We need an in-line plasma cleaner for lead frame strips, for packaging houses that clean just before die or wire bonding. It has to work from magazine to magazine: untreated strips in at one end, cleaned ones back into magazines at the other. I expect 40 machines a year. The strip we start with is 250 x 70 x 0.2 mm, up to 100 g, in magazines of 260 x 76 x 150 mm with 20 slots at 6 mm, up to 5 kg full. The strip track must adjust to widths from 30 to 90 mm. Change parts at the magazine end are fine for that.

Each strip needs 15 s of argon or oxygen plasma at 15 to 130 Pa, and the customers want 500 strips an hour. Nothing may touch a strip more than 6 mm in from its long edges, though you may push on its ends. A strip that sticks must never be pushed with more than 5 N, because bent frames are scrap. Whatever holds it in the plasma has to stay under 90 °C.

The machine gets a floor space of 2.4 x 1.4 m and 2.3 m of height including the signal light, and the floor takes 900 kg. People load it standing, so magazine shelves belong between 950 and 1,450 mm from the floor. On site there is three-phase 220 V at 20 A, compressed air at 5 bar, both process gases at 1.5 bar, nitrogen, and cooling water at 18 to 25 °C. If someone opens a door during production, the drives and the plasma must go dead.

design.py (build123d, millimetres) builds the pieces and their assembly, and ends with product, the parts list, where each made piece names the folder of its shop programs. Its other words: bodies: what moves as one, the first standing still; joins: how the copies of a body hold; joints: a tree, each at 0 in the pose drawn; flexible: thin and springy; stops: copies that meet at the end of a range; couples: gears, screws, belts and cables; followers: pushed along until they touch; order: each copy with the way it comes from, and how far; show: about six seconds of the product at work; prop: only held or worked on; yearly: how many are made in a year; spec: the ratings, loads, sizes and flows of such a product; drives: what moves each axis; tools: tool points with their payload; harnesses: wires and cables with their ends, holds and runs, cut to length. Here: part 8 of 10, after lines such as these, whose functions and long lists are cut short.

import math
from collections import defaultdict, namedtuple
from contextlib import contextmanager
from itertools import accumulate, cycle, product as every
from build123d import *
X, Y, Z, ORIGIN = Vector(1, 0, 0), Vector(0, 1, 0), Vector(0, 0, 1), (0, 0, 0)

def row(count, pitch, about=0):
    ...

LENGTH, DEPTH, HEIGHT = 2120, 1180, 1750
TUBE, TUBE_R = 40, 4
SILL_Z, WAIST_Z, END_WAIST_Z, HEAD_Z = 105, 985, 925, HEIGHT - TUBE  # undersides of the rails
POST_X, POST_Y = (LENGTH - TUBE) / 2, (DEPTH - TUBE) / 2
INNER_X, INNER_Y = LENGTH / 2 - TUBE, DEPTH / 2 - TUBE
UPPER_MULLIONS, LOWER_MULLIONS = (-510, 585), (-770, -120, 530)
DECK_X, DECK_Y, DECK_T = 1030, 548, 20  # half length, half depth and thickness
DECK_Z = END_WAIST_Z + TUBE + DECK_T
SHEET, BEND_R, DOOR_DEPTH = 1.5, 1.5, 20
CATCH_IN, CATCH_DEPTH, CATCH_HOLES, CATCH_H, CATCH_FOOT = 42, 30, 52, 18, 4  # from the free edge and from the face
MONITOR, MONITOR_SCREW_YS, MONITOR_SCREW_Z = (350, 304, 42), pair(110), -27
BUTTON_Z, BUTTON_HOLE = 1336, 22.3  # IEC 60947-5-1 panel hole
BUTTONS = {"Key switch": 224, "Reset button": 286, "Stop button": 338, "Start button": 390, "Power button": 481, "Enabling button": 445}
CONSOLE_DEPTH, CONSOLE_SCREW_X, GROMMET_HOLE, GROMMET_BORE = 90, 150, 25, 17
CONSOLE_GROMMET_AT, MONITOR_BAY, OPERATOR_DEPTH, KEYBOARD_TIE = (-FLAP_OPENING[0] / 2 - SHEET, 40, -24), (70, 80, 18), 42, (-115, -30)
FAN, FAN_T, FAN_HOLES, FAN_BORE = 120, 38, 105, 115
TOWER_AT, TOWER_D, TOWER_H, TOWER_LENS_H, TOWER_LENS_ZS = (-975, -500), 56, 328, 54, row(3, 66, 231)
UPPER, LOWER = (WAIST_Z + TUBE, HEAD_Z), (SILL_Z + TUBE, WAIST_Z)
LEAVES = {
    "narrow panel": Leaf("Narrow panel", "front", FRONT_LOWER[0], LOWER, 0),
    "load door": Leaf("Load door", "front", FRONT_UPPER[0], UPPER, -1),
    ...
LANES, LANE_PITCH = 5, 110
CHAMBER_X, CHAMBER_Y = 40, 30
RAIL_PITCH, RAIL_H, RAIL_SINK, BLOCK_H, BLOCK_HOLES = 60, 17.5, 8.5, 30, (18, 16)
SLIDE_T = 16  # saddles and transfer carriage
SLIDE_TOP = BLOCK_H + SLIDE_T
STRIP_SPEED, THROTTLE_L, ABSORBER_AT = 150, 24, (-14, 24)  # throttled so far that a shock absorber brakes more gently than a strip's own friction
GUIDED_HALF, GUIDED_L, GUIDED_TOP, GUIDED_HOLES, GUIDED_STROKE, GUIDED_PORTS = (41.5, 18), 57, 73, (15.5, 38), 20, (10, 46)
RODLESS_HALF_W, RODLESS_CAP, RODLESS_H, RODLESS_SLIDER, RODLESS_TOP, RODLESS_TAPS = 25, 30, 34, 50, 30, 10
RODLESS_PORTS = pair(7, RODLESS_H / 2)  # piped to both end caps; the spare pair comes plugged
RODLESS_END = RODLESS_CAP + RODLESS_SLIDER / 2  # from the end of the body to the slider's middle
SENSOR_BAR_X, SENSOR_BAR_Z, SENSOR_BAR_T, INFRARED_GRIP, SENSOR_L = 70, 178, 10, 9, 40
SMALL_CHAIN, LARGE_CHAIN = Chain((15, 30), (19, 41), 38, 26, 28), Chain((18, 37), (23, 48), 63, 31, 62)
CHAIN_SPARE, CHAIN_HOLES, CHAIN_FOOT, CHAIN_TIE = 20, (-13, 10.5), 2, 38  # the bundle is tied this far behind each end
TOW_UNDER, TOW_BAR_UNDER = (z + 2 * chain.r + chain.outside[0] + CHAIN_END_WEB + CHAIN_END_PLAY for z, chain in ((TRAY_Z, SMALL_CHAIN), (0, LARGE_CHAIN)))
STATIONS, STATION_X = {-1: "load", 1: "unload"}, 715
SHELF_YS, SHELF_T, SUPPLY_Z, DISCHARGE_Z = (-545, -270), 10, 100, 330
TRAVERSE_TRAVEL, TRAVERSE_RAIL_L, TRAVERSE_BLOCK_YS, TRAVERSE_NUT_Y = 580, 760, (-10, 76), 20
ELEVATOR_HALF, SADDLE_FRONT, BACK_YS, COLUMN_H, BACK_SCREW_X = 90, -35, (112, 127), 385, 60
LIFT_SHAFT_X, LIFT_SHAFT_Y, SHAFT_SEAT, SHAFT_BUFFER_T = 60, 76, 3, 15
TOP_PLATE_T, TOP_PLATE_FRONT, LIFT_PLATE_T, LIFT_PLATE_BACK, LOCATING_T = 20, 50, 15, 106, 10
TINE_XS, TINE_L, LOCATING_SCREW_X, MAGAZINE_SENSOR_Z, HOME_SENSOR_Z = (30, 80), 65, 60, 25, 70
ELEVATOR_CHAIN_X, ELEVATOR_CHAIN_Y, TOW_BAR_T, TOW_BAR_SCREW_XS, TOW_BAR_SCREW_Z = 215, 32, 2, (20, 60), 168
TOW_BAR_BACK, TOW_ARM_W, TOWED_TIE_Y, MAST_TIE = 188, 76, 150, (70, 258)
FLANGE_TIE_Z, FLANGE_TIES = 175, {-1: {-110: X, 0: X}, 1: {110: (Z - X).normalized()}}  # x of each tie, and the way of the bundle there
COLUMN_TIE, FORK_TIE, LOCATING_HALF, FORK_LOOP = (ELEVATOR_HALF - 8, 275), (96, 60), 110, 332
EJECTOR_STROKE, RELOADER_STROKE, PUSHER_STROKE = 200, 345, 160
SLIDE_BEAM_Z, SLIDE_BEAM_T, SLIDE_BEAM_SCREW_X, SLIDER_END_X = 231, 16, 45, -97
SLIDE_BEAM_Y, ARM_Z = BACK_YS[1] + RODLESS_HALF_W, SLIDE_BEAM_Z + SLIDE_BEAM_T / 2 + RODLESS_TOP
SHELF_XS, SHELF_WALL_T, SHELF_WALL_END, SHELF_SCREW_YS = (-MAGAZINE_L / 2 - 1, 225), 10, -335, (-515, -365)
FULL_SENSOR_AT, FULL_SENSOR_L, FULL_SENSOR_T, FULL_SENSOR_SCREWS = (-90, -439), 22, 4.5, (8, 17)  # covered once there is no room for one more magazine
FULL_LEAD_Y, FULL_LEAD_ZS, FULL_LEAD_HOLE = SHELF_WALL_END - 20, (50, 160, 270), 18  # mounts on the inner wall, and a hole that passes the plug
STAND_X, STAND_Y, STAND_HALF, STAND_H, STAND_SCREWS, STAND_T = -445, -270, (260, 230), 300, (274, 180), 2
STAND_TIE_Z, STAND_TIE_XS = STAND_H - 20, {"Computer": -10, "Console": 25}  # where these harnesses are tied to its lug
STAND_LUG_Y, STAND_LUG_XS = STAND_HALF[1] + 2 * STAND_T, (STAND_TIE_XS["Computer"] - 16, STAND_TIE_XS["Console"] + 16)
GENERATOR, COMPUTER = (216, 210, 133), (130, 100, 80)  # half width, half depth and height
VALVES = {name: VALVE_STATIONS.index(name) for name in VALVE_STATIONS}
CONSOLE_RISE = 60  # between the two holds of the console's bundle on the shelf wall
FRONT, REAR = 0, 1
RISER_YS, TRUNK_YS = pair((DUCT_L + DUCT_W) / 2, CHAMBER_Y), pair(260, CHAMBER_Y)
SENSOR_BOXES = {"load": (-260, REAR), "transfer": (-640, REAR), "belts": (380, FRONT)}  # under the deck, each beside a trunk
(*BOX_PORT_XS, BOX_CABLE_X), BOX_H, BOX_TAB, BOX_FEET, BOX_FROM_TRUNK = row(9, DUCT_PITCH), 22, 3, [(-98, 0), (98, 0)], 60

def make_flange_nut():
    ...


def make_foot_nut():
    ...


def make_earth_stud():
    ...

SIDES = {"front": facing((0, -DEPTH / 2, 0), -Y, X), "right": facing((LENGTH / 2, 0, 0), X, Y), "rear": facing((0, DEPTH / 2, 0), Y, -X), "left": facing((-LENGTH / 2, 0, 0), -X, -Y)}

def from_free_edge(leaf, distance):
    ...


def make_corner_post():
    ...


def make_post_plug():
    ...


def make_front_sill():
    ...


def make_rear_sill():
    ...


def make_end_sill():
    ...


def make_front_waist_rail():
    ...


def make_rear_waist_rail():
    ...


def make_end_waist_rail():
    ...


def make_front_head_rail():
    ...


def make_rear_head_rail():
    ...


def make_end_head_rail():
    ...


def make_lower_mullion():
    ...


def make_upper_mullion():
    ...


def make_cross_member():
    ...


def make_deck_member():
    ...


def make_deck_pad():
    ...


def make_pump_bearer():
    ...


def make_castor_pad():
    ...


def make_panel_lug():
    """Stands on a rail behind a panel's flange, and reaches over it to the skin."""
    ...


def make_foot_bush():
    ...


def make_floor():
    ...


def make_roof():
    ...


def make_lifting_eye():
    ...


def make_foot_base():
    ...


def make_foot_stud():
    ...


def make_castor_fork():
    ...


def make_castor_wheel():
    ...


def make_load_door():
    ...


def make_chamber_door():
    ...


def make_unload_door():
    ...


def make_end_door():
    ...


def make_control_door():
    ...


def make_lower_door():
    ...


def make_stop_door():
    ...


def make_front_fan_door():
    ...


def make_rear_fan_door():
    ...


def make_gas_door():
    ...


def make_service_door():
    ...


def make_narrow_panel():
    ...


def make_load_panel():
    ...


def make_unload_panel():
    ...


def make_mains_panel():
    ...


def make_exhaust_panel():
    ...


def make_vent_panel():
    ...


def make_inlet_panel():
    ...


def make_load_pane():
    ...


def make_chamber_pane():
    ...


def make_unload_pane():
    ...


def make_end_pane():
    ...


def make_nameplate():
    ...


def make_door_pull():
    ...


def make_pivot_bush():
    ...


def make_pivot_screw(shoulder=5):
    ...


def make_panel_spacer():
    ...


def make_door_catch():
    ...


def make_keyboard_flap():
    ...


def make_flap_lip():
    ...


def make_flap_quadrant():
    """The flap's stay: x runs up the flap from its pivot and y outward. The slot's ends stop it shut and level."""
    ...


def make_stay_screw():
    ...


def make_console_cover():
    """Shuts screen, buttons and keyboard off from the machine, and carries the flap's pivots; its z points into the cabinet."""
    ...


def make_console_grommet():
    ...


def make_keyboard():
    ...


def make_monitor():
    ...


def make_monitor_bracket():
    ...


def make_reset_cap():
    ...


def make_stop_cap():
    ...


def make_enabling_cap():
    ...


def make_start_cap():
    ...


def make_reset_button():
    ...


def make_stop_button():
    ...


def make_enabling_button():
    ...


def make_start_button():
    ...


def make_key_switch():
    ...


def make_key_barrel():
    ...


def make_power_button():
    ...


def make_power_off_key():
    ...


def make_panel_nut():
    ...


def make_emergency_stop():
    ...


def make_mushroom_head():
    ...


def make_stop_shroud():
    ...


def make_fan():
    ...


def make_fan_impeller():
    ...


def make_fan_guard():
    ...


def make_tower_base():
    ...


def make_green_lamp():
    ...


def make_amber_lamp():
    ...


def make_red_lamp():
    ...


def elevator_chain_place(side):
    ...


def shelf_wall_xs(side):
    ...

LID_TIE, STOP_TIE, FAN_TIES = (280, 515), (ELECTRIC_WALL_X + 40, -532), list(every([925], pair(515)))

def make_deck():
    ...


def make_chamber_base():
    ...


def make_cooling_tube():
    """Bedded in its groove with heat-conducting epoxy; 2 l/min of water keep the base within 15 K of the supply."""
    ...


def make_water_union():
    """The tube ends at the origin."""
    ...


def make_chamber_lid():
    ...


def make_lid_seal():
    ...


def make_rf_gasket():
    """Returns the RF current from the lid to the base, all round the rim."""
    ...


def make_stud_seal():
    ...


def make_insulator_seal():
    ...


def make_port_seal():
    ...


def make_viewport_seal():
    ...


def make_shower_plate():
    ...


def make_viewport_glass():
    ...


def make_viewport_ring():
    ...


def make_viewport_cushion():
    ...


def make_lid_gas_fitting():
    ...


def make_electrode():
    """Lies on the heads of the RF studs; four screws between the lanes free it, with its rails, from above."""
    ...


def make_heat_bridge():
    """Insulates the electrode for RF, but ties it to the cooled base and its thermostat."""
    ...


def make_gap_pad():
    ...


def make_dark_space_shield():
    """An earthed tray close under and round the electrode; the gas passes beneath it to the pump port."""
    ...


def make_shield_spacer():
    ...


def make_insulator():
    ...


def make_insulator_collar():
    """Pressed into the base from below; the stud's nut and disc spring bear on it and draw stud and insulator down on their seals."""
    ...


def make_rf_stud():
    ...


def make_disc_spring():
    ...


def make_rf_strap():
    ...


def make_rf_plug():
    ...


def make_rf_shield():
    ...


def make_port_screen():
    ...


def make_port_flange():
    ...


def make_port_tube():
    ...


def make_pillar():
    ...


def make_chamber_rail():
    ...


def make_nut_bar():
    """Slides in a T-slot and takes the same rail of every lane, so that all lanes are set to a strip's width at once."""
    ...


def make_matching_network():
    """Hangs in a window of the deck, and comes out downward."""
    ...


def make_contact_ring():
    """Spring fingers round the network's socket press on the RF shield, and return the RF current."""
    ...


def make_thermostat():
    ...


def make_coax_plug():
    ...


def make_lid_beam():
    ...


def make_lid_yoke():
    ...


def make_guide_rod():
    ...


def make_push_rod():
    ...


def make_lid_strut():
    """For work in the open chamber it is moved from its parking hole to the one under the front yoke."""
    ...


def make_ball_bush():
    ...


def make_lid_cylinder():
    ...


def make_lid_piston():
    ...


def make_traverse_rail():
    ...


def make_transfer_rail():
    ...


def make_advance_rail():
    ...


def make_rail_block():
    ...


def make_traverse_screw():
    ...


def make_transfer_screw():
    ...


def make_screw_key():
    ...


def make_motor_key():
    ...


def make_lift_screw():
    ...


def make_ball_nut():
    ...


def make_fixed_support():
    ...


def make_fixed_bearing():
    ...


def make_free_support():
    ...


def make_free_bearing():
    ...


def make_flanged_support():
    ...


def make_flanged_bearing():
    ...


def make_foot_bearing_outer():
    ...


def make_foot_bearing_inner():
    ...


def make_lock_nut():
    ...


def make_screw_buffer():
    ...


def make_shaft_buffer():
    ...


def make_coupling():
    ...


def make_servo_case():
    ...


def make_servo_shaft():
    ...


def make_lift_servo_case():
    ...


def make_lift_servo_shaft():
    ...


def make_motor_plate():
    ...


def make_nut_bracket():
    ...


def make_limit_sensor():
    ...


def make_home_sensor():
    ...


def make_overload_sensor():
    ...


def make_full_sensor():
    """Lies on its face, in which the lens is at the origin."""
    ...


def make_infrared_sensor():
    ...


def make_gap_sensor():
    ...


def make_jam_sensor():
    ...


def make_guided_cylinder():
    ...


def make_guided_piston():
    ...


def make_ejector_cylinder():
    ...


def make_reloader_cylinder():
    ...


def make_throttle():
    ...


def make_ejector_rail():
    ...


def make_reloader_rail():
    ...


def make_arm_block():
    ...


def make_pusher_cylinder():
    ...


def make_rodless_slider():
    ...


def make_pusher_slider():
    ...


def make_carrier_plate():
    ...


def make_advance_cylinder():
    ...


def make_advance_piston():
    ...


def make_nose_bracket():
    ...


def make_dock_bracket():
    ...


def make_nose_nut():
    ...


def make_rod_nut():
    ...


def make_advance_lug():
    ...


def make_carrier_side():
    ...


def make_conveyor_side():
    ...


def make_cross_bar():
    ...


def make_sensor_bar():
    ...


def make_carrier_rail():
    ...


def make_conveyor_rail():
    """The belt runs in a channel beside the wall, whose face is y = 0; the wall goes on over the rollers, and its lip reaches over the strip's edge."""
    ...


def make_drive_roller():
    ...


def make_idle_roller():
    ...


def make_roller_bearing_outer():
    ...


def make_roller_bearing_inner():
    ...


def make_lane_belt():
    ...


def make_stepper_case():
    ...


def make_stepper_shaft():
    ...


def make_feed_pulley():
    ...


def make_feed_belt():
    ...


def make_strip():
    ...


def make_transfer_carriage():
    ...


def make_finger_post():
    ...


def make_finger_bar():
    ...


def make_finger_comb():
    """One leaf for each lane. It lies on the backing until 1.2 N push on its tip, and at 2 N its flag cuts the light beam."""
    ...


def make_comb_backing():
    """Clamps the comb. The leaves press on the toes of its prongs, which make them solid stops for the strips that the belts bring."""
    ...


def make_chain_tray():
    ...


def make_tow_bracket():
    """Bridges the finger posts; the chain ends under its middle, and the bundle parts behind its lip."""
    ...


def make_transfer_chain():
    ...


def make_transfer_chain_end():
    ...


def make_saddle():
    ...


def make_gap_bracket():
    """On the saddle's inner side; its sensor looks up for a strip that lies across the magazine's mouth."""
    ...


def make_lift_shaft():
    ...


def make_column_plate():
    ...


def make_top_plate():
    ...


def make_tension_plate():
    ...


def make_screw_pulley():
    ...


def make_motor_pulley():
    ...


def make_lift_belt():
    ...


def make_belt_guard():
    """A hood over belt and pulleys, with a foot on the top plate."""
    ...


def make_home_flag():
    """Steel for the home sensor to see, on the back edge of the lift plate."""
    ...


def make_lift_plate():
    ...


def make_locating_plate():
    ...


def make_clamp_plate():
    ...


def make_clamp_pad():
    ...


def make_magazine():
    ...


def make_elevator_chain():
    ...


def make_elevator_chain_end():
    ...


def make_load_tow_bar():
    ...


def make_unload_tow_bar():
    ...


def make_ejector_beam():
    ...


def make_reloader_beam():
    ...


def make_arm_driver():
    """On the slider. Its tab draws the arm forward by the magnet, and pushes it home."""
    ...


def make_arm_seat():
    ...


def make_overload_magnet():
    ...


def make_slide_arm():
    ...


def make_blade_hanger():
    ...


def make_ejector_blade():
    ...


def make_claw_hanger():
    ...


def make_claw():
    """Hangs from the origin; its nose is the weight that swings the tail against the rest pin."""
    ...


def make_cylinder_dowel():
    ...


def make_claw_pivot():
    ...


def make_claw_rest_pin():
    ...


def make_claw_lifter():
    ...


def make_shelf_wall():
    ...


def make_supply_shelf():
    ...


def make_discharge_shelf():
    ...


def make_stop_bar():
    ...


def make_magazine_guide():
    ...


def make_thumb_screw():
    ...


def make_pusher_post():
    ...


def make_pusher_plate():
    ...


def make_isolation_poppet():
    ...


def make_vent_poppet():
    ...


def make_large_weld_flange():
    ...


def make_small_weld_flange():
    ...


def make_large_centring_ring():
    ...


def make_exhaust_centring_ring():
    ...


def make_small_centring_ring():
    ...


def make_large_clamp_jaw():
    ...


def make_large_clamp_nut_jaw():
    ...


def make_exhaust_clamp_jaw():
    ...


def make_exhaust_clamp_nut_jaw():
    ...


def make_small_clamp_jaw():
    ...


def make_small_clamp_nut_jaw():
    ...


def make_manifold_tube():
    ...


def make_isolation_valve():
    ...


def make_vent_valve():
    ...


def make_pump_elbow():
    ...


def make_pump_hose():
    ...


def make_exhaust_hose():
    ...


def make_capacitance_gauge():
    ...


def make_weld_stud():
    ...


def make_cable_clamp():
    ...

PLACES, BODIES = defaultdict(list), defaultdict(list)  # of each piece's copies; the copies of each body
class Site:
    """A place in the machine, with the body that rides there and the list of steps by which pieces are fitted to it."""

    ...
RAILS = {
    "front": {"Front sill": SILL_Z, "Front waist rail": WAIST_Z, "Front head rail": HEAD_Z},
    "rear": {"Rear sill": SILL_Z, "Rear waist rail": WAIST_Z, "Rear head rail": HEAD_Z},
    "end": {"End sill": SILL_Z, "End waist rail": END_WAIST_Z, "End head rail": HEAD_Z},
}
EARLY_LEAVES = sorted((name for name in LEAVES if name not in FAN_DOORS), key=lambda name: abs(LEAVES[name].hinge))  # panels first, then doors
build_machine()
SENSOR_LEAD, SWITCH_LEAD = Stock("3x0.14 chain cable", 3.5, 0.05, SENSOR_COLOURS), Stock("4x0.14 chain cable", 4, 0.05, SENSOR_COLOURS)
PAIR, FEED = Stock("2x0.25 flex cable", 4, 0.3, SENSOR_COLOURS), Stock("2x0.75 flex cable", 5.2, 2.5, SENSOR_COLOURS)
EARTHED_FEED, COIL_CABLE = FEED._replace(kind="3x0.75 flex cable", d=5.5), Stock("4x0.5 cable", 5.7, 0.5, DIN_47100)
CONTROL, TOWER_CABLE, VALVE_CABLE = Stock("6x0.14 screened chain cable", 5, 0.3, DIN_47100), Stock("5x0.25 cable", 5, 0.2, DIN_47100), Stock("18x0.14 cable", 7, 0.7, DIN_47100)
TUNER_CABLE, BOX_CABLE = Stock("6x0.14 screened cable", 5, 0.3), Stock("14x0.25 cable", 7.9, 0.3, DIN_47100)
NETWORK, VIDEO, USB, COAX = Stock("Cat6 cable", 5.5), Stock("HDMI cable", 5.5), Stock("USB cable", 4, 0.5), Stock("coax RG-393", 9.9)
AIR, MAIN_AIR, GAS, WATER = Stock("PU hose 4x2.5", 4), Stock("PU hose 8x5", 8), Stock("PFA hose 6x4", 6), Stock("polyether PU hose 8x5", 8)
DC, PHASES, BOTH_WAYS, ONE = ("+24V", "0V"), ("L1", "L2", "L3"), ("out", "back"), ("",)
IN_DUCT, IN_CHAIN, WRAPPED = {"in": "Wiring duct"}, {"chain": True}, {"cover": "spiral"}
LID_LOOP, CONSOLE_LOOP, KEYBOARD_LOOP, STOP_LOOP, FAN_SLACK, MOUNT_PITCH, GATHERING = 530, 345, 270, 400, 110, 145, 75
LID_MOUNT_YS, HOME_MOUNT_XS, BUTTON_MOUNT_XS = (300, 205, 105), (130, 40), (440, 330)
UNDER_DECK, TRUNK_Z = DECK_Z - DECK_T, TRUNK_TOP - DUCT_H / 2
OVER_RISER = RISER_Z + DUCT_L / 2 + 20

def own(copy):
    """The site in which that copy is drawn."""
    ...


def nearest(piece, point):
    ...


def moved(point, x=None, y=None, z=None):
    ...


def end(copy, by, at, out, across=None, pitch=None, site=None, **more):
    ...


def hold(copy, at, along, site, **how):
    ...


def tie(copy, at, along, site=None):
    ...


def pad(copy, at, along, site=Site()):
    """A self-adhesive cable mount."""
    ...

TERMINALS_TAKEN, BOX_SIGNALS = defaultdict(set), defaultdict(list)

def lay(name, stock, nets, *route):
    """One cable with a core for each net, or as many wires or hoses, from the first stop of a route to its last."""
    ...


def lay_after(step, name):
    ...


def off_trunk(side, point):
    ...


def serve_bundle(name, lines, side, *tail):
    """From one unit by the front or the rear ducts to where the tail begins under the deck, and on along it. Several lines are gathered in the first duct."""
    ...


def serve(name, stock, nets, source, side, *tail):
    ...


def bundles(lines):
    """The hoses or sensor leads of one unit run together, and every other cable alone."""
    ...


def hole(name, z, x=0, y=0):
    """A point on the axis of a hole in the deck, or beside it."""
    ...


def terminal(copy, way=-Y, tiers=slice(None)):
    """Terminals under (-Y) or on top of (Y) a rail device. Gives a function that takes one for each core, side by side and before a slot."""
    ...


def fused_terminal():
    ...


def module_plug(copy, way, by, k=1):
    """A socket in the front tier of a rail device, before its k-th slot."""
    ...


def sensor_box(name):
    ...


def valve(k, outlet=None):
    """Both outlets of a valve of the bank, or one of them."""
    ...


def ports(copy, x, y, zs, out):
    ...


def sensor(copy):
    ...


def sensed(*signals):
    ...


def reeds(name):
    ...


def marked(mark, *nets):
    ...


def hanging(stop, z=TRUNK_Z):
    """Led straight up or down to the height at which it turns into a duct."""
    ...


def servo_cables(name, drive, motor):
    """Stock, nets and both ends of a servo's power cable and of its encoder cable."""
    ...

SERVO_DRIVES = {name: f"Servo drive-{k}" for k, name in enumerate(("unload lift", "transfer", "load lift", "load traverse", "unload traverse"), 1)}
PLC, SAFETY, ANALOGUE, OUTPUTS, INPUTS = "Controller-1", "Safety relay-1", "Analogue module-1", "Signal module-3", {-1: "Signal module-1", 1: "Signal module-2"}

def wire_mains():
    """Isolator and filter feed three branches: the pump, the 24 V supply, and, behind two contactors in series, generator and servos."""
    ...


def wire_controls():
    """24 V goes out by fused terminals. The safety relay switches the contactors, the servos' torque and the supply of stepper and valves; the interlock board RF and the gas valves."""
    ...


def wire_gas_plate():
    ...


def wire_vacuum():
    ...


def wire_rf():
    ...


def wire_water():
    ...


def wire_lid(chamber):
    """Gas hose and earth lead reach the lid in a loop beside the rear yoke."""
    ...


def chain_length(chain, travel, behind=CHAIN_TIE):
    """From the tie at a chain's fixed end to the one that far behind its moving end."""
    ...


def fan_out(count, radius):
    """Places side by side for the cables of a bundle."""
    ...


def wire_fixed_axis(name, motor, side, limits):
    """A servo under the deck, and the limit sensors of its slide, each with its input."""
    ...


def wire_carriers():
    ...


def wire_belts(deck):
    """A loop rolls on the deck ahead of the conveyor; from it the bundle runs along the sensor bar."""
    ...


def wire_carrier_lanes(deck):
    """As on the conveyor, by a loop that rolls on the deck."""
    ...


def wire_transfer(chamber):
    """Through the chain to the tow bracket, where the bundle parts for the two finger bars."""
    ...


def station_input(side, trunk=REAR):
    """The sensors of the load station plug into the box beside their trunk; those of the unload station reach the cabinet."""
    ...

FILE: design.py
def wire_elevator(deck, side):
    """Through the chain and up the tow bar's mast; from there to motor and strip slide, and in a hanging loop to the fork."""
    name, k = STATIONS[side], 1 + (side > 0)
    slide, stroke = ("ejector", EJECTOR_STROKE) if side < 0 else ("reloader", RELOADER_STROKE)
    bar, cylinder, clamp, middle = f"{name.capitalize()} tow bar-1", f"{slide.capitalize()} cylinder-1", f"Guided cylinder-{k + 2}", LARGE_CHAIN.outside[0] // 2
    fixed, towed = tie("Deck-1", (-CHAIN_TIE, 0, middle), X, deck.at(elevator_chain_place(side))), tie(bar, (side * ELEVATOR_CHAIN_X, TOWED_TIE_Y, TOW_BAR_UNDER - middle), Y)
    flange = [tie(bar, (x, TOW_BAR_BACK + middle, FLANGE_TIE_Z), way) for x, way in FLANGE_TIES[side].items()]
    mast = tie(bar, (MAST_TIE[0], TOW_BAR_BACK + middle, MAST_TIE[1]), Z)
    under = [pad(bar, (side * x, TOW_BAR_BACK - middle, TOW_BAR_UNDER - 2.5), X * -side, own(bar)) for x in HOME_MOUNT_XS]
    edge = tie(f"Column plate-{k}", (FORK_TIE[0], BACK_YS[0] + 4, COLUMN_TIE[1]), -Z, own(bar))
    fork = tie(f"Locating plate-{k}", (FORK_TIE[0], LOCATING_T + 6, FORK_TIE[1]), Z)
    behind = pad(f"{slide.capitalize()} beam-1", (-20, SLIDE_BEAM_Y + RODLESS_HALF_W + 2.5, SLIDE_BEAM_Z), -X, own(bar))
    down = [pad(f"Column plate-{k}", (-side * BACK_SCREW_X, BACK_YS[1] + 2.5, HOME_SENSOR_Z + 35), -Z, own(bar)), Vector(own(bar).point((-side * (ELEVATOR_HALF - 5), BACK_YS[1] + 10, SLIDE_TOP))),
            pad(f"Saddle-{k}", (-side * (ELEVATOR_HALF + 2.5), LIFT_SHAFT_Y, BLOCK_H + SLIDE_T / 2), -Y, own(bar))]
    to_mast, cap = [towed.point + (-side * 45, 52, 8), *(item for stop in (*flange, mast) for item in (WRAPPED, stop))], stroke / 2 + RODLESS_END
    to_slide, to_fork = [*to_mast, mast.point + (-36, -22, 23)], [*to_mast, edge.point + (0, 35, 30), WRAPPED, edge, FORK_LOOP, (edge.point + fork.point) / 2 - Z * 125, WRAPPED, fork]
    lines = [(stock, nets, drive, [*to_mast, socket.led(Vector(-10, 42, -36))]) for stock, nets, drive, socket in servo_cables(f"{name} lift", SERVO_DRIVES[f"{name} lift"], f"Lift servo case-{k}")]
    lines += [(SENSOR_LEAD, sensed(f"{name} lift home"), station_input(side), [*under, sensor(f"Home sensor-{k}").led(Vector(4 * side, 28, 28))]),
              (SENSOR_LEAD, sensed(f"{name} gap"), station_input(side), [*under, *down, end(f"Gap sensor-{k}", "lead", (3.25, 0, 3 - SENSOR_L), X)]),
              *((AIR, ONE, valve(VALVES[slide], n), [*to_slide, end(f"Throttle-{2 * k - 1 + n}", "fitting", (0, 0, THROTTLE_L), Z)]) for n in (0, 1)),
              (SWITCH_LEAD, reeds(slide), station_input(side), [*to_slide, end(cylinder, "lead", (cap, 20, RODLESS_H / 2), X)]),
              (SENSOR_LEAD, sensed(f"{slide} arm out"), station_input(side), [*to_slide, behind, end(f"Overload sensor-{k}", "lead", (3.25, 0, 3 - SENSOR_L), X).led(Vector(8, 42, 2))]),
              (AIR, BOTH_WAYS, valve(VALVES[f"{name} clamp"]), [*to_fork, ports(clamp, GUIDED_HALF[0], 0, GUIDED_PORTS, X)]),
              (SWITCH_LEAD, reeds(f"{name} clamp"), station_input(side), [*to_fork, end(clamp, "lead", (GUIDED_HALF[0], 10, 28), X)]),
              (SENSOR_LEAD, sensed(f"{name} magazine"), station_input(side), [*to_fork, fork.point + (-18, 12, 18), end(f"Infrared sensor-{2 * LANES + k}", "lead", (3.25, 0, 3 - SENSOR_L), X)])]
    groups = bundles(lines)
    for group, offset in zip(groups, fan_out(len(groups), 6)):
        top = hole(f"{name} elevator", fixed.point.Z + 3, y=7) + offset
        serve_bundle(f"{name.capitalize()} elevator", group, REAR, *[moved(top, z=OVER_RISER)] * (side > 0 and group[0][0] != AIR), top,
                     fixed, chain_length(LARGE_CHAIN, TRAVERSE_TRAVEL, TOWED_TIE_Y - ELEVATOR_CHAIN_Y), IN_CHAIN, towed)


def wire_station(deck, side):
    name, k = STATIONS[side], 1 + (side > 0)
    wire_fixed_axis(f"{name} traverse", f"Servo case-{k + 1}", FRONT, {f"Limit sensor-{2 * k + 1 + trunk}": station_input(side, trunk) for trunk in (FRONT, REAR)})
    wire_elevator(deck, side)
    pusher, cylinder, cap = f"{name} pusher", f"Pusher cylinder-{k}", RODLESS_CAP / 2 - PUSHER_STROKE / 2 - RODLESS_END
    below, above = pad("Deck-1", hole(pusher, UNDER_DECK - 5, y=60), -Y), pad("Deck-1", hole(pusher, DECK_Z + 6, y=-38), -Y)
    switches = end(cylinder, "lead", (cap + 30, -RODLESS_HALF_W, 10), -Y).led(Vector(32, -16, -7), Vector(3, -20, -28))
    for stock, nets, source, device, z in ((AIR, BOTH_WAYS, valve(VALVES[pusher]), ports(cylinder, cap, -RODLESS_HALF_W, RODLESS_PORTS, -Y), OVER_RISER - 8),
                                           (SWITCH_LEAD, reeds(pusher), station_input(side, FRONT), switches, OVER_RISER)):
        serve(pusher.capitalize(), stock, nets, source, FRONT, hole(pusher, z, y=150), below.point + Y * 30, below, hole(pusher, UNDER_DECK - 2, y=14), hole(pusher, DECK_Z + 2, y=-14), above, device)
    shelf, wall_x = f"{name} shelf", shelf_wall_xs(side)[0]
    mounts = [pad(nearest("Shelf wall", (wall_x, 0, 0)), (wall_x - side * (SHELF_WALL_T / 2 + 2.5), FULL_LEAD_Y, DECK_Z + z), Z) for z in FULL_LEAD_ZS]
    eye = end(f"Full sensor-{k}", "lead", (FULL_SENSOR_L, 0, FULL_SENSOR_T / 2), X).led(30, Vector(-side * 16, 30, -12))
    serve(shelf.capitalize(), SENSOR_LEAD, sensed(f"{shelf} full"), station_input(side, FRONT), FRONT, hole(shelf, TRUNK_Z + 20), hole(shelf, DECK_Z), *mounts, eye)


def wire_sensor_boxes():
    for (name, (_, side)), module in zip(SENSOR_BOXES.items(), (INPUTS[-1], OUTPUTS, PLC)):
        nets = (*DC, *(net for signals in BOX_SIGNALS[name] for net in signals))
        serve(f"{name.capitalize()} box", BOX_CABLE, nets, module_plug(module, -Y, f"pluggable 3.81 {len(nets)}"), side, hanging(end(sensor_box(name), "lead", (BOX_CABLE_X, 0, BOX_H), Z), OVER_RISER))


# ======================================== Wiring the doors ========================================


def behind_generator(name, way):
    """Mount and tie of a harness that passes the generator on its way up (Z) from the computer, or down to it."""
    x = STAND_TIE_XS[name]
    return pad("RF generator-1", (x, GENERATOR[1] + 7, GENERATOR[2] - 15), way, own("RF generator-1")), tie("Generator stand-1", (x, STAND_LUG_Y + STAND_T + 5, STAND_TIE_Z), way)


def wire_console():
    """The bundle hangs beside the control door's hinge, from a grommet in the cover to a tie on the nearest shelf wall."""
    wall_x = shelf_wall_xs(1)[0]
    mount = tie(nearest("Shelf wall", (wall_x, 0, 0)), (wall_x - SHELF_WALL_T / 2 - 10, SHELF_YS[0] + 20, DECK_Z + 170), Z, Site())
    foot = pad(mount.piece, mount.point - Z * CONSOLE_RISE, Z)
    grommet = hold("Console grommet-1", ORIGIN, -Z, None, by="Console grommet-1")
    along = [pad("Console cover-1", (x, CONSOLE_DEPTH - DEPTH / 2 - SHEET - 5.5, BUTTON_Z + 45), -X) for x in BUTTON_MOUNT_XS]
    back, edge = behind_generator("Console", Z)
    over = [back.point + Z * 60, moved(back.point, y=TRUNK_YS[FRONT] + 100, z=TRUNK_Z)]

    def to_door(k):
        return [hole("console", TRUNK_Z - 26 + 6 * k, y=20), hole("console", DECK_Z + 10), foot.point - Z * 30, foot, CONSOLE_RISE, mount, CONSOLE_LOOP, grommet.point + (55, 30, -50), WRAPPED, grommet]

    def monitor(by, k):
        return end("Monitor-1", by, (MONITOR_BAY[0], 12 + 19 * k - MONITOR[1] / 2, MONITOR_BAY[2] / 2 - MONITOR[2]), X, Y)

    def computer(by, x):
        return end("Computer-1", by, (x, COMPUTER[1], 35), Y, X).led(Vector(0, 95, 45))

    for k, (stock, by) in enumerate(((VIDEO, "HDMI"), (USB, "USB-A"))):
        lay("Console", stock, ONE, computer(by, 30 * k - 45), edge, back, *over, off_trunk(FRONT, over[1]), off_trunk(FRONT, to_door(k)[0]), IN_DUCT, *to_door(k), monitor(by, k))
    serve("Console", EARTHED_FEED, (*DC, "PE"), fused_terminal(), FRONT, *to_door(2), monitor("pluggable 3.81 3", 2))  # the monitor's case earths the door
    for k, (piece, device) in enumerate(zip(BUTTONS, (SAFETY, SAFETY, PLC, PLC, PLC, SAFETY)), 3):
        contacts = end(f"{piece}-1", "screw", (0, 0, -OPERATOR_DEPTH), -Z, X, 3.5).led(Vector(10, 26, 20))
        serve("Console", SWITCH_LEAD, sensed(f"{piece} 1", f"{piece} 2"), terminal(device), FRONT, *to_door(k), *(stop for stop in along if stop.point.X > contacts.point.X), contacts)
    down, edge = behind_generator("Computer", -Z)
    for stock, nets, source, socket in ((NETWORK, ONE, module_plug(PLC, -Y, "RJ45", -2), computer("RJ45", -105)), (FEED, DC, fused_terminal(), computer("pluggable 5.08 2", -75))):
        serve("Computer", stock, nets, source, FRONT, moved(down.point, y=TRUNK_YS[FRONT] + 100, z=TRUNK_Z + 2 * stock.d), down.point + Z * 60, down, edge, socket)
    slack = tie("Console cover-1", (*KEYBOARD_TIE, -SHEET - 2.5), Y)
    lay("Keyboard", USB, ONE, end("Keyboard-1", "lead", (150, 50, 11), Z), KEYBOARD_LOOP, slack.point + (-50, -25, -130), slack, monitor("USB-A", 3).led(Vector(35, 25, -35)))


def wire_lower_doors():
    """Fans and emergency stop hang on slack loops from ties under the deck."""
    for k, (side, hand) in enumerate(((FRONT, -1), (REAR, 1)), 1):
        mount, lead = tie("Deck-1", (*FAN_TIES[side], -DECK_T - 2.5), X), end(f"Fan-{k}", "lead", (hand * (FAN / 2 - 20), FAN / 2, 8 - FAN_T), Y)
        loop = round((lead.point - mount.point).length + FAN_SLACK)
        serve(f"Fan {k}", PAIR, marked(f"fan {k}", "RUN", "0V"), terminal(INPUTS[1], Y), side, moved(mount.point - X * 100, z=OVER_RISER + 10), mount.point - X * 30, mount, loop, (mount.point + lead.point) / 2 - Z * 40, lead.point + (-25, 0, 22), lead)
    mount, relief = tie("Deck-1", (*STOP_TIE, -DECK_T - 2.5), -X), tie("Emergency stop-1", (0, -9.5, 4 - OPERATOR_DEPTH), -Z)
    contacts = end("Emergency stop-1", "lead", (0, 2, -OPERATOR_DEPTH), -Z).led(Vector(0, 38, 14), Vector(0, 20, -20), Vector(0, -20, -20))
    serve("Emergency stop", SWITCH_LEAD, marked("stop", "A1", "A2", "B1", "B2"), terminal(SAFETY), FRONT, mount.point + (35, 60, -40), mount.point + X * 35,
          mount, STOP_LOOP, relief.point + (35, 15, -130), relief.point + (0, -18, -25), relief, contacts)


def wire_guards():
    """Two channels run through the door catches: those of the upper doors in one series, round the head rails."""
    def across(name):
        return sum(LEAVES[name].across) / 2 + from_free_edge(LEAVES[name], CATCH_IN)

    def catch(name):
        return nearest("Door catch", (SIDES[LEAVES[name].side] * Pos(across(name), LEAVES[name].heights[1])).position)

    def lead(name, out):
        return end(catch(name), "lead", (0, -CATCH_H, -3) if out == -Y else (out.X * 12, 5 - CATCH_H, -4), out)

    def loop(name):
        return marked(name, "A1", "A2", "B1", "B2")

    def spaced(start, finish):
        gaps = math.ceil(abs(finish - start) / MOUNT_PITCH)
        return row(gaps + 1, (finish - start) / gaps, (start + finish) / 2)

    def mounts(side, start, finish):
        """Under a head rail, from left to right, and round the back of its mullions."""
        site, mullions = Site(SIDES[side]), {"front": UPPER_MULLIONS, "rear": [-x for x in UPPER_MULLIONS]}.get(side, ())
        for u in (u for u in mullions if start < u < finish):
            behind = (u, HEAD_Z - 2.5, -TUBE - 8)
            return [*(mounts(side, start, u - 90) if start < u - 90 else []), pad(nearest("Cross member", site.point(behind)), behind, X, site), *mounts(side, u + 90, finish)]
        rail = nearest(f"{side.capitalize()} head rail" if mullions else "End head rail", site.place.position)
        return [pad(rail, (u, HEAD_Z - 2.5, 5 - TUBE), X, site) for u in spaced(start, finish)]

    def between(first, second):
        (side, start), (next_side, finish) = ((LEAVES[name].side, across(name)) for name in (first, second))
        if side == next_side:
            return mounts(side, start + 60, finish - 60) if finish - start > MOUNT_PITCH else []
        corner, next_corner = ((INNER_X if name in RAILS else INNER_Y) - 60 for name in (side, next_side))
        return mounts(side, start + 60, corner) + mounts(next_side, -next_corner, finish - 60)

    ring = ["unload door", "right front door", "right rear door", "right service door", "left service door", "left rear door", "left front door", "load door", "chamber door", "control door"]
    for before, name in zip(ring, ring[1:]):
        lay(f"{name.capitalize()} catch", SWITCH_LEAD, loop(name), lead(before, X), *between(before, name), lead(name, -X))
    rising = [[pad(nearest("Upper mullion", (x, -POST_Y, 0)), (x + 12, 3 - INNER_Y, z), Z) for z in spaced(UPPER[0] + 50, HEAD_Z - 70)] for x in UPPER_MULLIONS]
    serve("Upper guards", SWITCH_LEAD, loop(ring[0]), terminal(SAFETY), FRONT, hole("console", TRUNK_Z + 28, 5), hole("console", DECK_Z, 5), rising[1][0].point - Z * 30,
          *rising[1], lead(ring[0], -X).led(Vector(-26, 10, -14)))
    roof = [pad("Front head rail-1", (x, 3 - INNER_Y, HEAD_Z + 12), -X) for x in spaced(UPPER_MULLIONS[0] - 80, TOWER_AT[0] + 100)]
    serve("Signal tower", TOWER_CABLE, ("0V", "RED", "AMBER", "GREEN", "BUZZER"), terminal(PLC), FRONT, hole("tower", TRUNK_Z), hole("tower", DECK_Z), rising[0][0].point - Z * 30,
          *rising[0], *roof, end("Tower base-1", "lead", (0, 0, -14), -Z).led(Vector(25, -12, -28)))
    for name in ("generator door", "pump door", "stop door"):
        serve(f"{name.capitalize()} catch", SWITCH_LEAD, loop(name), terminal(SAFETY), FRONT, hanging(lead(name, -Y), OVER_RISER))
    for side, first, second, trunk in (("right", "front fan door", "rear fan door", FRONT), ("left", "rear gas door", "front gas door", REAR)):
        site = Site(SIDES[side])
        mount = pad(nearest("End waist rail", site.place.position), (-200, END_WAIST_Z - 2.5, 5 - TUBE), X, site)
        serve(f"{first.capitalize()} catch", SWITCH_LEAD, loop(first), terminal(SAFETY), trunk, *[mount.point + site.vector(Vector(-60, -10, -60))] * (trunk == FRONT), mount.point - mount.way * 30, mount, lead(first, -X))
        lay(f"{second.capitalize()} catch", SWITCH_LEAD, loop(second), lead(first, X), lead(second, -X))


def wire_machine():
    deck = Site().at((0, 0, DECK_Z))
    chamber = deck.at((CHAMBER_X, CHAMBER_Y, 0))
    wire_mains()
    wire_controls()
    wire_gas_plate()
    wire_vacuum()
    wire_rf()
    wire_water()
    wire_carriers()
    wire_belts(deck)
    wire_carrier_lanes(deck)
    wire_transfer(chamber)
    wire_lid(chamber)
    for side in STATIONS:
        wire_station(deck, side)
    wire_sensor_boxes()
    wire_console()
    wire_lower_doors()
    wire_guards()
    for name in ("Isolator", "Incoming earth", "Console"):  # these end under the mains cover
        lay_after(f"@{EARLY_LEAVES[-1]}", name)


wire_machine()


def copies(piece, part):
    return [place * part for place in PLACES[piece]]


if __name__ == "__main__":
    assembly = Compound(children=[
        *copies("Foot nut", make_foot_nut()),  # Foot nut
        *copies("Earth stud", make_earth_stud()),  # Earth stud
        *copies("Weld stud", make_weld_stud()),  # Weld stud
        *copies("Cable clamp", make_cable_clamp()),  # Cable clamp
        *copies("Corner post", make_corner_post()),  # Corner post
        *copies("Post plug", make_post_plug()),  # Post plug
        *copies("Front sill", make_front_sill()),  # Front sill
        *copies("Rear sill", make_rear_sill()),  # Rear sill
        *copies("End sill", make_end_sill()),  # End sill
        *copies("Front waist rail", make_front_waist_rail()),  # Front waist rail
        *copies("Rear waist rail", make_rear_waist_rail()),  # Rear waist rail
        *copies("End waist rail", make_end_waist_rail()),  # End waist rail
        *copies("Front head rail", make_front_head_rail()),  # Front head rail
        *copies("Rear head rail", make_rear_head_rail()),  # Rear head rail
        *copies("End head rail", make_end_head_rail()),  # End head rail
        *copies("Lower mullion", make_lower_mullion()),  # Lower mullion
        *copies("Upper mullion", make_upper_mullion()),  # Upper mullion
        *copies("Cross member", make_cross_member()),  # Cross member
        *copies("Deck member", make_deck_member()),  # Deck member
        *copies("Deck pad", make_deck_pad()),  # Deck pad
        *copies("Pump bearer", make_pump_bearer()),  # Pump bearer
        *copies("Castor pad", make_castor_pad()),  # Castor pad
        *copies("Panel lug", make_panel_lug()),  # Panel lug
        *copies("Foot bush", make_foot_bush()),  # Foot bush
        *copies("Floor", make_floor()),  # Floor
        *copies("Roof", make_roof()),  # Roof
        *copies("Lifting eye", make_lifting_eye()),  # Lifting eye
        *copies("Foot base", make_foot_base()),  # Foot base
        *copies("Foot stud", make_foot_stud()),  # Foot stud
        *copies("Castor fork", make_castor_fork()),  # Castor fork
        *copies("Castor wheel", make_castor_wheel()),  # Castor wheel
        *copies("Load door", make_load_door()),  # Load door
        *copies("Chamber door", make_chamber_door()),  # Chamber door
        *copies("Unload door", make_unload_door()),  # Unload door
        *copies("End door", make_end_door()),  # End door
        *copies("Control door", make_control_door()),  # Control door
        *copies("Lower door", make_lower_door()),  # Lower door
        *copies("Stop door", make_stop_door()),  # Stop door
        *copies("Front fan door", make_front_fan_door()),  # Front fan door
        *copies("Rear fan door", make_rear_fan_door()),  # Rear fan door
        *copies("Gas door", make_gas_door()),  # Gas door
        *copies("Service door", make_service_door()),  # Service door
        *copies("Narrow panel", make_narrow_panel()),  # Narrow panel
        *copies("Load panel", make_load_panel()),  # Load panel
        *copies("Unload panel", make_unload_panel()),  # Unload panel
        *copies("Mains panel", make_mains_panel()),  # Mains panel
        *copies("Exhaust panel", make_exhaust_panel()),  # Exhaust panel
        *copies("Vent panel", make_vent_panel()),  # Vent panel
        *copies("Inlet panel", make_inlet_panel()),  # Inlet panel
        *copies("Load pane", make_load_pane()),  # Load pane
        *copies("Chamber pane", make_chamber_pane()),  # Chamber pane
        *copies("Unload pane", make_unload_pane()),  # Unload pane
        *copies("End pane", make_end_pane()),  # End pane
        *copies("Nameplate", make_nameplate()),  # Nameplate
        *copies("Door pull", make_door_pull()),  # Door pull
        *copies("Pivot bush", make_pivot_bush()),  # Pivot bush
        *copies("Pivot screw", make_pivot_screw()),  # Pivot screw
        *copies("Panel spacer", make_panel_spacer()),  # Panel spacer
        *copies("Door catch", make_door_catch()),  # Door catch
        *copies("Keyboard flap", make_keyboard_flap()),  # Keyboard flap
        *copies("Flap lip", make_flap_lip()),  # Flap lip
        *copies("Flap quadrant", make_flap_quadrant()),  # Flap quadrant
        *copies("Stay screw", make_stay_screw()),  # Stay screw
        *copies("Console cover", make_console_cover()),  # Console cover
        *copies("Console grommet", make_console_grommet()),  # Console grommet
        *copies("Keyboard", make_keyboard()),  # Keyboard
        *copies("Monitor", make_monitor()),  # Monitor
        *copies("Monitor bracket", make_monitor_bracket()),  # Monitor bracket
        *copies("Reset button", make_reset_button()),  # Reset button
        *copies("Reset cap", make_reset_cap()),  # Reset cap
        *copies("Stop button", make_stop_button()),  # Stop button
        *copies("Stop cap", make_stop_cap()),  # Stop cap
        *copies("Start button", make_start_button()),  # Start button
        *copies("Start cap", make_start_cap()),  # Start cap
        *copies("Enabling button", make_enabling_button()),  # Enabling button
        *copies("Enabling cap", make_enabling_cap()),  # Enabling cap
        *copies("Key switch", make_key_switch()),  # Key switch
        *copies("Key barrel", make_key_barrel()),  # Key barrel
        *copies("Power button", make_power_button()),  # Power button
        *copies("Power off key", make_power_off_key()),  # Power off key
        *copies("Panel nut", make_panel_nut()),  # Panel nut
        *copies("Emergency stop", make_emergency_stop()),  # Emergency stop
        *copies("Mushroom head", make_mushroom_head()),  # Mushroom head
        *copies("Stop shroud", make_stop_shroud()),  # Stop shroud
        *copies("Fan impeller", make_fan_impeller()),  # Fan impeller
        *copies("Fan", make_fan()),  # Fan
        *copies("Fan guard", make_fan_guard()),  # Fan guard
        *copies("Tower base", make_tower_base()),  # Tower base
        *copies("Green lamp", make_green_lamp()),  # Green lamp
        *copies("Amber lamp", make_amber_lamp()),  # Amber lamp
        *copies("Red lamp", make_red_lamp()),  # Red lamp
        *copies("Deck", make_deck()),  # Deck
        *copies("Chamber base", make_chamber_base()),  # Chamber base
        *copies("Cooling tube", make_cooling_tube()),  # Cooling tube
        *copies("Water union", make_water_union()),  # Water union
        *copies("Chamber lid", make_chamber_lid()),  # Chamber lid
        *copies("Lid seal", make_lid_seal()),  # Lid seal
        *copies("RF gasket", make_rf_gasket()),  # RF gasket
        *copies("Insulator seal", make_insulator_seal()),  # Insulator seal
        *copies("Stud seal", make_stud_seal()),  # Stud seal
        *copies("Port seal", make_port_seal()),  # Port seal
        *copies("Viewport seal", make_viewport_seal()),  # Viewport seal
        *copies("Shower plate", make_shower_plate()),  # Shower plate
        *copies("Viewport glass", make_viewport_glass()),  # Viewport glass
        *copies("Viewport ring", make_viewport_ring()),  # Viewport ring
        *copies("Viewport cushion", make_viewport_cushion()),  # Viewport cushion
        *copies("Lid gas fitting", make_lid_gas_fitting()),  # Lid gas fitting
        *copies("Electrode", make_electrode()),  # Electrode
        *copies("Heat bridge", make_heat_bridge()),  # Heat bridge
        *copies("Gap pad", make_gap_pad()),  # Gap pad
        *copies("Dark space shield", make_dark_space_shield()),  # Dark space shield
        *copies("Shield spacer", make_shield_spacer()),  # Shield spacer
        *copies("Insulator", make_insulator()),  # Insulator
        *copies("Insulator collar", make_insulator_collar()),  # Insulator collar
        *copies("RF stud", make_rf_stud()),  # RF stud
        *copies("Disc spring", make_disc_spring()),  # Disc spring
        *copies("Flange nut", make_flange_nut()),  # Flange nut
        *copies("RF strap", make_rf_strap()),  # RF strap
        *copies("RF plug", make_rf_plug()),  # RF plug
        *copies("RF shield", make_rf_shield()),  # RF shield
        *copies("Port screen", make_port_screen()),  # Port screen
        *copies("Port flange", make_port_flange()),  # Port flange
        *copies("Port tube", make_port_tube()),  # Port tube
        *copies("Pillar", make_pillar()),  # Pillar
        *copies("Chamber rail", make_chamber_rail()),  # Chamber rail
        *copies("Nut bar", make_nut_bar()),  # Nut bar
        *copies("Matching network", make_matching_network()),  # Matching network
        *copies("Contact ring", make_contact_ring()),  # Contact ring
        *copies("Thermostat", make_thermostat()),  # Thermostat
        *copies("Coax plug", make_coax_plug()),  # Coax plug
        *copies("Lid beam", make_lid_beam()),  # Lid beam
        *copies("Lid yoke", make_lid_yoke()),  # Lid yoke
        *copies("Guide rod", make_guide_rod()),  # Guide rod
        *copies("Push rod", make_push_rod()),  # Push rod
        *copies("Lid strut", make_lid_strut()),  # Lid strut
        *copies("Ball bush", make_ball_bush()),  # Ball bush
        *copies("Lid cylinder", make_lid_cylinder()),  # Lid cylinder

        *copies("Lid piston", make_lid_piston()),  # Lid piston
        *copies("Traverse rail", make_traverse_rail()),  # Traverse rail
        *copies("Transfer rail", make_transfer_rail()),  # Transfer rail
        *copies("Advance rail", make_advance_rail()),  # Advance rail
        *copies("Rail block", make_rail_block()),  # Rail block
        *copies("Traverse screw", make_traverse_screw()),  # Traverse screw
        *copies("Transfer screw", make_transfer_screw()),  # Transfer screw
        *copies("Lift screw", make_lift_screw()),  # Lift screw
        *copies("Ball nut", make_ball_nut()),  # Ball nut
        *copies("Fixed support", make_fixed_support()),  # Fixed support
        *copies("Fixed bearing", make_fixed_bearing()),  # Fixed bearing
        *copies("Free support", make_free_support()),  # Free support
        *copies("Free bearing", make_free_bearing()),  # Free bearing
        *copies("Flanged support", make_flanged_support()),  # Flanged support
        *copies("Flanged bearing", make_flanged_bearing()),  # Flanged bearing
        *copies("Foot bearing outer", make_foot_bearing_outer()),  # Foot bearing outer
        *copies("Foot bearing inner", make_foot_bearing_inner()),  # Foot bearing inner
        *copies("Lock nut", make_lock_nut()),  # Lock nut
        *copies("Screw buffer", make_screw_buffer()),  # Screw buffer
        *copies("Shaft buffer", make_shaft_buffer()),  # Shaft buffer
        *copies("Coupling", make_coupling()),  # Coupling
        *copies("Servo case", make_servo_case()),  # Servo case
        *copies("Servo shaft", make_servo_shaft()),  # Servo shaft
        *copies("Lift servo case", make_lift_servo_case()),  # Lift servo case
        *copies("Lift servo shaft", make_lift_servo_shaft()),  # Lift servo shaft
        *copies("Motor plate", make_motor_plate()),  # Motor plate
        *copies("Nut bracket", make_nut_bracket()),  # Nut bracket
        *copies("Limit sensor", make_limit_sensor()),  # Limit sensor
        *copies("Home sensor", make_home_sensor()),  # Home sensor
        *copies("Overload sensor", make_overload_sensor()),  # Overload sensor
        *copies("Full sensor", make_full_sensor()),  # Full sensor
        *copies("Infrared sensor", make_infrared_sensor()),  # Infrared sensor
        *copies("Gap sensor", make_gap_sensor()),  # Gap sensor
        *copies("Jam sensor", make_jam_sensor()),  # Jam sensor
        *copies("Guided cylinder", make_guided_cylinder()),  # Guided cylinder
        *copies("Guided piston", make_guided_piston()),  # Guided piston
        *copies("Ejector cylinder", make_ejector_cylinder()),  # Ejector cylinder
        *copies("Reloader cylinder", make_reloader_cylinder()),  # Reloader cylinder
        *copies("Throttle", make_throttle()),  # Throttle
        *copies("Ejector rail", make_ejector_rail()),  # Ejector rail
        *copies("Reloader rail", make_reloader_rail()),  # Reloader rail
        *copies("Arm block", make_arm_block()),  # Arm block
        *copies("Pusher cylinder", make_pusher_cylinder()),  # Pusher cylinder
        *copies("Pusher slider", make_pusher_slider()),  # Pusher slider
        *copies("Rodless slider", make_rodless_slider()),  # Rodless slider
        *copies("Carrier plate", make_carrier_plate()),  # Carrier plate
        *copies("Advance cylinder", make_advance_cylinder()),  # Advance cylinder
        *copies("Advance piston", make_advance_piston()),  # Advance piston
        *copies("Nose bracket", make_nose_bracket()),  # Nose bracket
        *copies("Nose nut", make_nose_nut()),  # Nose nut
        *copies("Rod nut", make_rod_nut()),  # Rod nut
        *copies("Dock bracket", make_dock_bracket()),  # Dock bracket
        *copies("Advance lug", make_advance_lug()),  # Advance lug
        *copies("Carrier side", make_carrier_side()),  # Carrier side
        *copies("Conveyor side", make_conveyor_side()),  # Conveyor side
        *copies("Cross bar", make_cross_bar()),  # Cross bar
        *copies("Sensor bar", make_sensor_bar()),  # Sensor bar
        *copies("Carrier rail", make_carrier_rail()),  # Carrier rail
        *copies("Conveyor rail", make_conveyor_rail()),  # Conveyor rail
        *copies("Drive roller", make_drive_roller()),  # Drive roller
        *copies("Idle roller", make_idle_roller()),  # Idle roller
        *copies("Roller bearing outer", make_roller_bearing_outer()),  # Roller bearing outer
        *copies("Roller bearing inner", make_roller_bearing_inner()),  # Roller bearing inner
        *copies("Lane belt", make_lane_belt()),  # Lane belt
        *copies("Stepper case", make_stepper_case()),  # Stepper case
        *copies("Stepper shaft", make_stepper_shaft()),  # Stepper shaft
        *copies("Feed pulley", make_feed_pulley()),  # Feed pulley
        *copies("Feed belt", make_feed_belt()),  # Feed belt
        *copies("Strip", make_strip()),  # Strip
        *copies("Transfer carriage", make_transfer_carriage()),  # Transfer carriage
        *copies("Finger post", make_finger_post()),  # Finger post
        *copies("Cylinder dowel", make_cylinder_dowel()),  # Cylinder dowel
        *copies("Finger bar", make_finger_bar()),  # Finger bar
        *copies("Finger comb", make_finger_comb()),  # Finger comb
        *copies("Comb backing", make_comb_backing()),  # Comb backing
        *copies("Chain tray", make_chain_tray()),  # Chain tray
        *copies("Tow bracket", make_tow_bracket()),  # Tow bracket
        *copies("Transfer chain", make_transfer_chain()),  # Transfer chain
        *copies("Transfer chain end", make_transfer_chain_end()),  # Transfer chain end
        *copies("Saddle", make_saddle()),  # Saddle
        *copies("Gap bracket", make_gap_bracket()),  # Gap bracket
        *copies("Lift shaft", make_lift_shaft()),  # Lift shaft
        *copies("Column plate", make_column_plate()),  # Column plate
        *copies("Top plate", make_top_plate()),  # Top plate
        *copies("Tension plate", make_tension_plate()),  # Tension plate
        *copies("Screw pulley", make_screw_pulley()),  # Screw pulley
        *copies("Motor pulley", make_motor_pulley()),  # Motor pulley
        *copies("Motor key", make_motor_key()),  # Motor key
        *copies("Screw key", make_screw_key()),  # Screw key
        *copies("Lift belt", make_lift_belt()),  # Lift belt
        *copies("Belt guard", make_belt_guard()),  # Belt guard
        *copies("Lift plate", make_lift_plate()),  # Lift plate
        *copies("Home flag", make_home_flag()),  # Home flag
        *copies("Locating plate", make_locating_plate()),  # Locating plate
        *copies("Clamp plate", make_clamp_plate()),  # Clamp plate
        *copies("Clamp pad", make_clamp_pad()),  # Clamp pad
        *copies("Magazine", make_magazine()),  # Magazine
        *copies("Elevator chain", make_elevator_chain()),  # Elevator chain
        *copies("Elevator chain end", make_elevator_chain_end()),  # Elevator chain end
        *copies("Load tow bar", make_load_tow_bar()),  # Load tow bar
        *copies("Unload tow bar", make_unload_tow_bar()),  # Unload tow bar
        *copies("Ejector beam", make_ejector_beam()),  # Ejector beam
        *copies("Reloader beam", make_reloader_beam()),  # Reloader beam
        *copies("Arm driver", make_arm_driver()),  # Arm driver
        *copies("Arm seat", make_arm_seat()),  # Arm seat
        *copies("Overload magnet", make_overload_magnet()),  # Overload magnet
        *copies("Slide arm", make_slide_arm()),  # Slide arm
        *copies("Blade hanger", make_blade_hanger()),  # Blade hanger
        *copies("Ejector blade", make_ejector_blade()),  # Ejector blade
        *copies("Claw hanger", make_claw_hanger()),  # Claw hanger
        *copies("Claw", make_claw()),  # Claw
        *copies("Claw pivot", make_claw_pivot()),  # Claw pivot
        *copies("Claw rest pin", make_claw_rest_pin()),  # Claw rest pin
        *copies("Claw lifter", make_claw_lifter()),  # Claw lifter
        *copies("Shelf wall", make_shelf_wall()),  # Shelf wall
        *copies("Supply shelf", make_supply_shelf()),  # Supply shelf
        *copies("Discharge shelf", make_discharge_shelf()),  # Discharge shelf
        *copies("Stop bar", make_stop_bar()),  # Stop bar
        *copies("Magazine guide", make_magazine_guide()),  # Magazine guide
        *copies("Thumb screw", make_thumb_screw()),  # Thumb screw
        *copies("Pusher post", make_pusher_post()),  # Pusher post
        *copies("Pusher plate", make_pusher_plate()),  # Pusher plate
        *copies("Large weld flange", make_large_weld_flange()),  # Large weld flange
        *copies("Small weld flange", make_small_weld_flange()),  # Small weld flange
        *copies("Large centring ring", make_large_centring_ring()),  # Large centring ring
        *copies("Exhaust centring ring", make_exhaust_centring_ring()),  # Exhaust centring ring
        *copies("Small centring ring", make_small_centring_ring()),  # Small centring ring
        *copies("Large clamp jaw", make_large_clamp_jaw()),  # Large clamp jaw
        *copies("Large clamp nut jaw", make_large_clamp_nut_jaw()),  # Large clamp nut jaw
        *copies("Exhaust clamp jaw", make_exhaust_clamp_jaw()),  # Exhaust clamp jaw
        *copies("Exhaust clamp nut jaw", make_exhaust_clamp_nut_jaw()),  # Exhaust clamp nut jaw
        *copies("Small clamp jaw", make_small_clamp_jaw()),  # Small clamp jaw
        *copies("Small clamp nut jaw", make_small_clamp_nut_jaw()),  # Small clamp nut jaw
        *copies("Manifold tube", make_manifold_tube()),  # Manifold tube
        *copies("Isolation valve", make_isolation_valve()),  # Isolation valve
        *copies("Isolation poppet", make_isolation_poppet()),  # Isolation poppet
        *copies("Vent valve", make_vent_valve()),  # Vent valve
        *copies("Vent poppet", make_vent_poppet()),  # Vent poppet
        *copies("Pump elbow", make_pump_elbow()),  # Pump elbow
        *copies("Pump hose", make_pump_hose()),  # Pump hose
        *copies("Exhaust hose", make_exhaust_hose()),  # Exhaust hose
        *copies("Capacitance gauge", make_capacitance_gauge()),  # Capacitance gauge
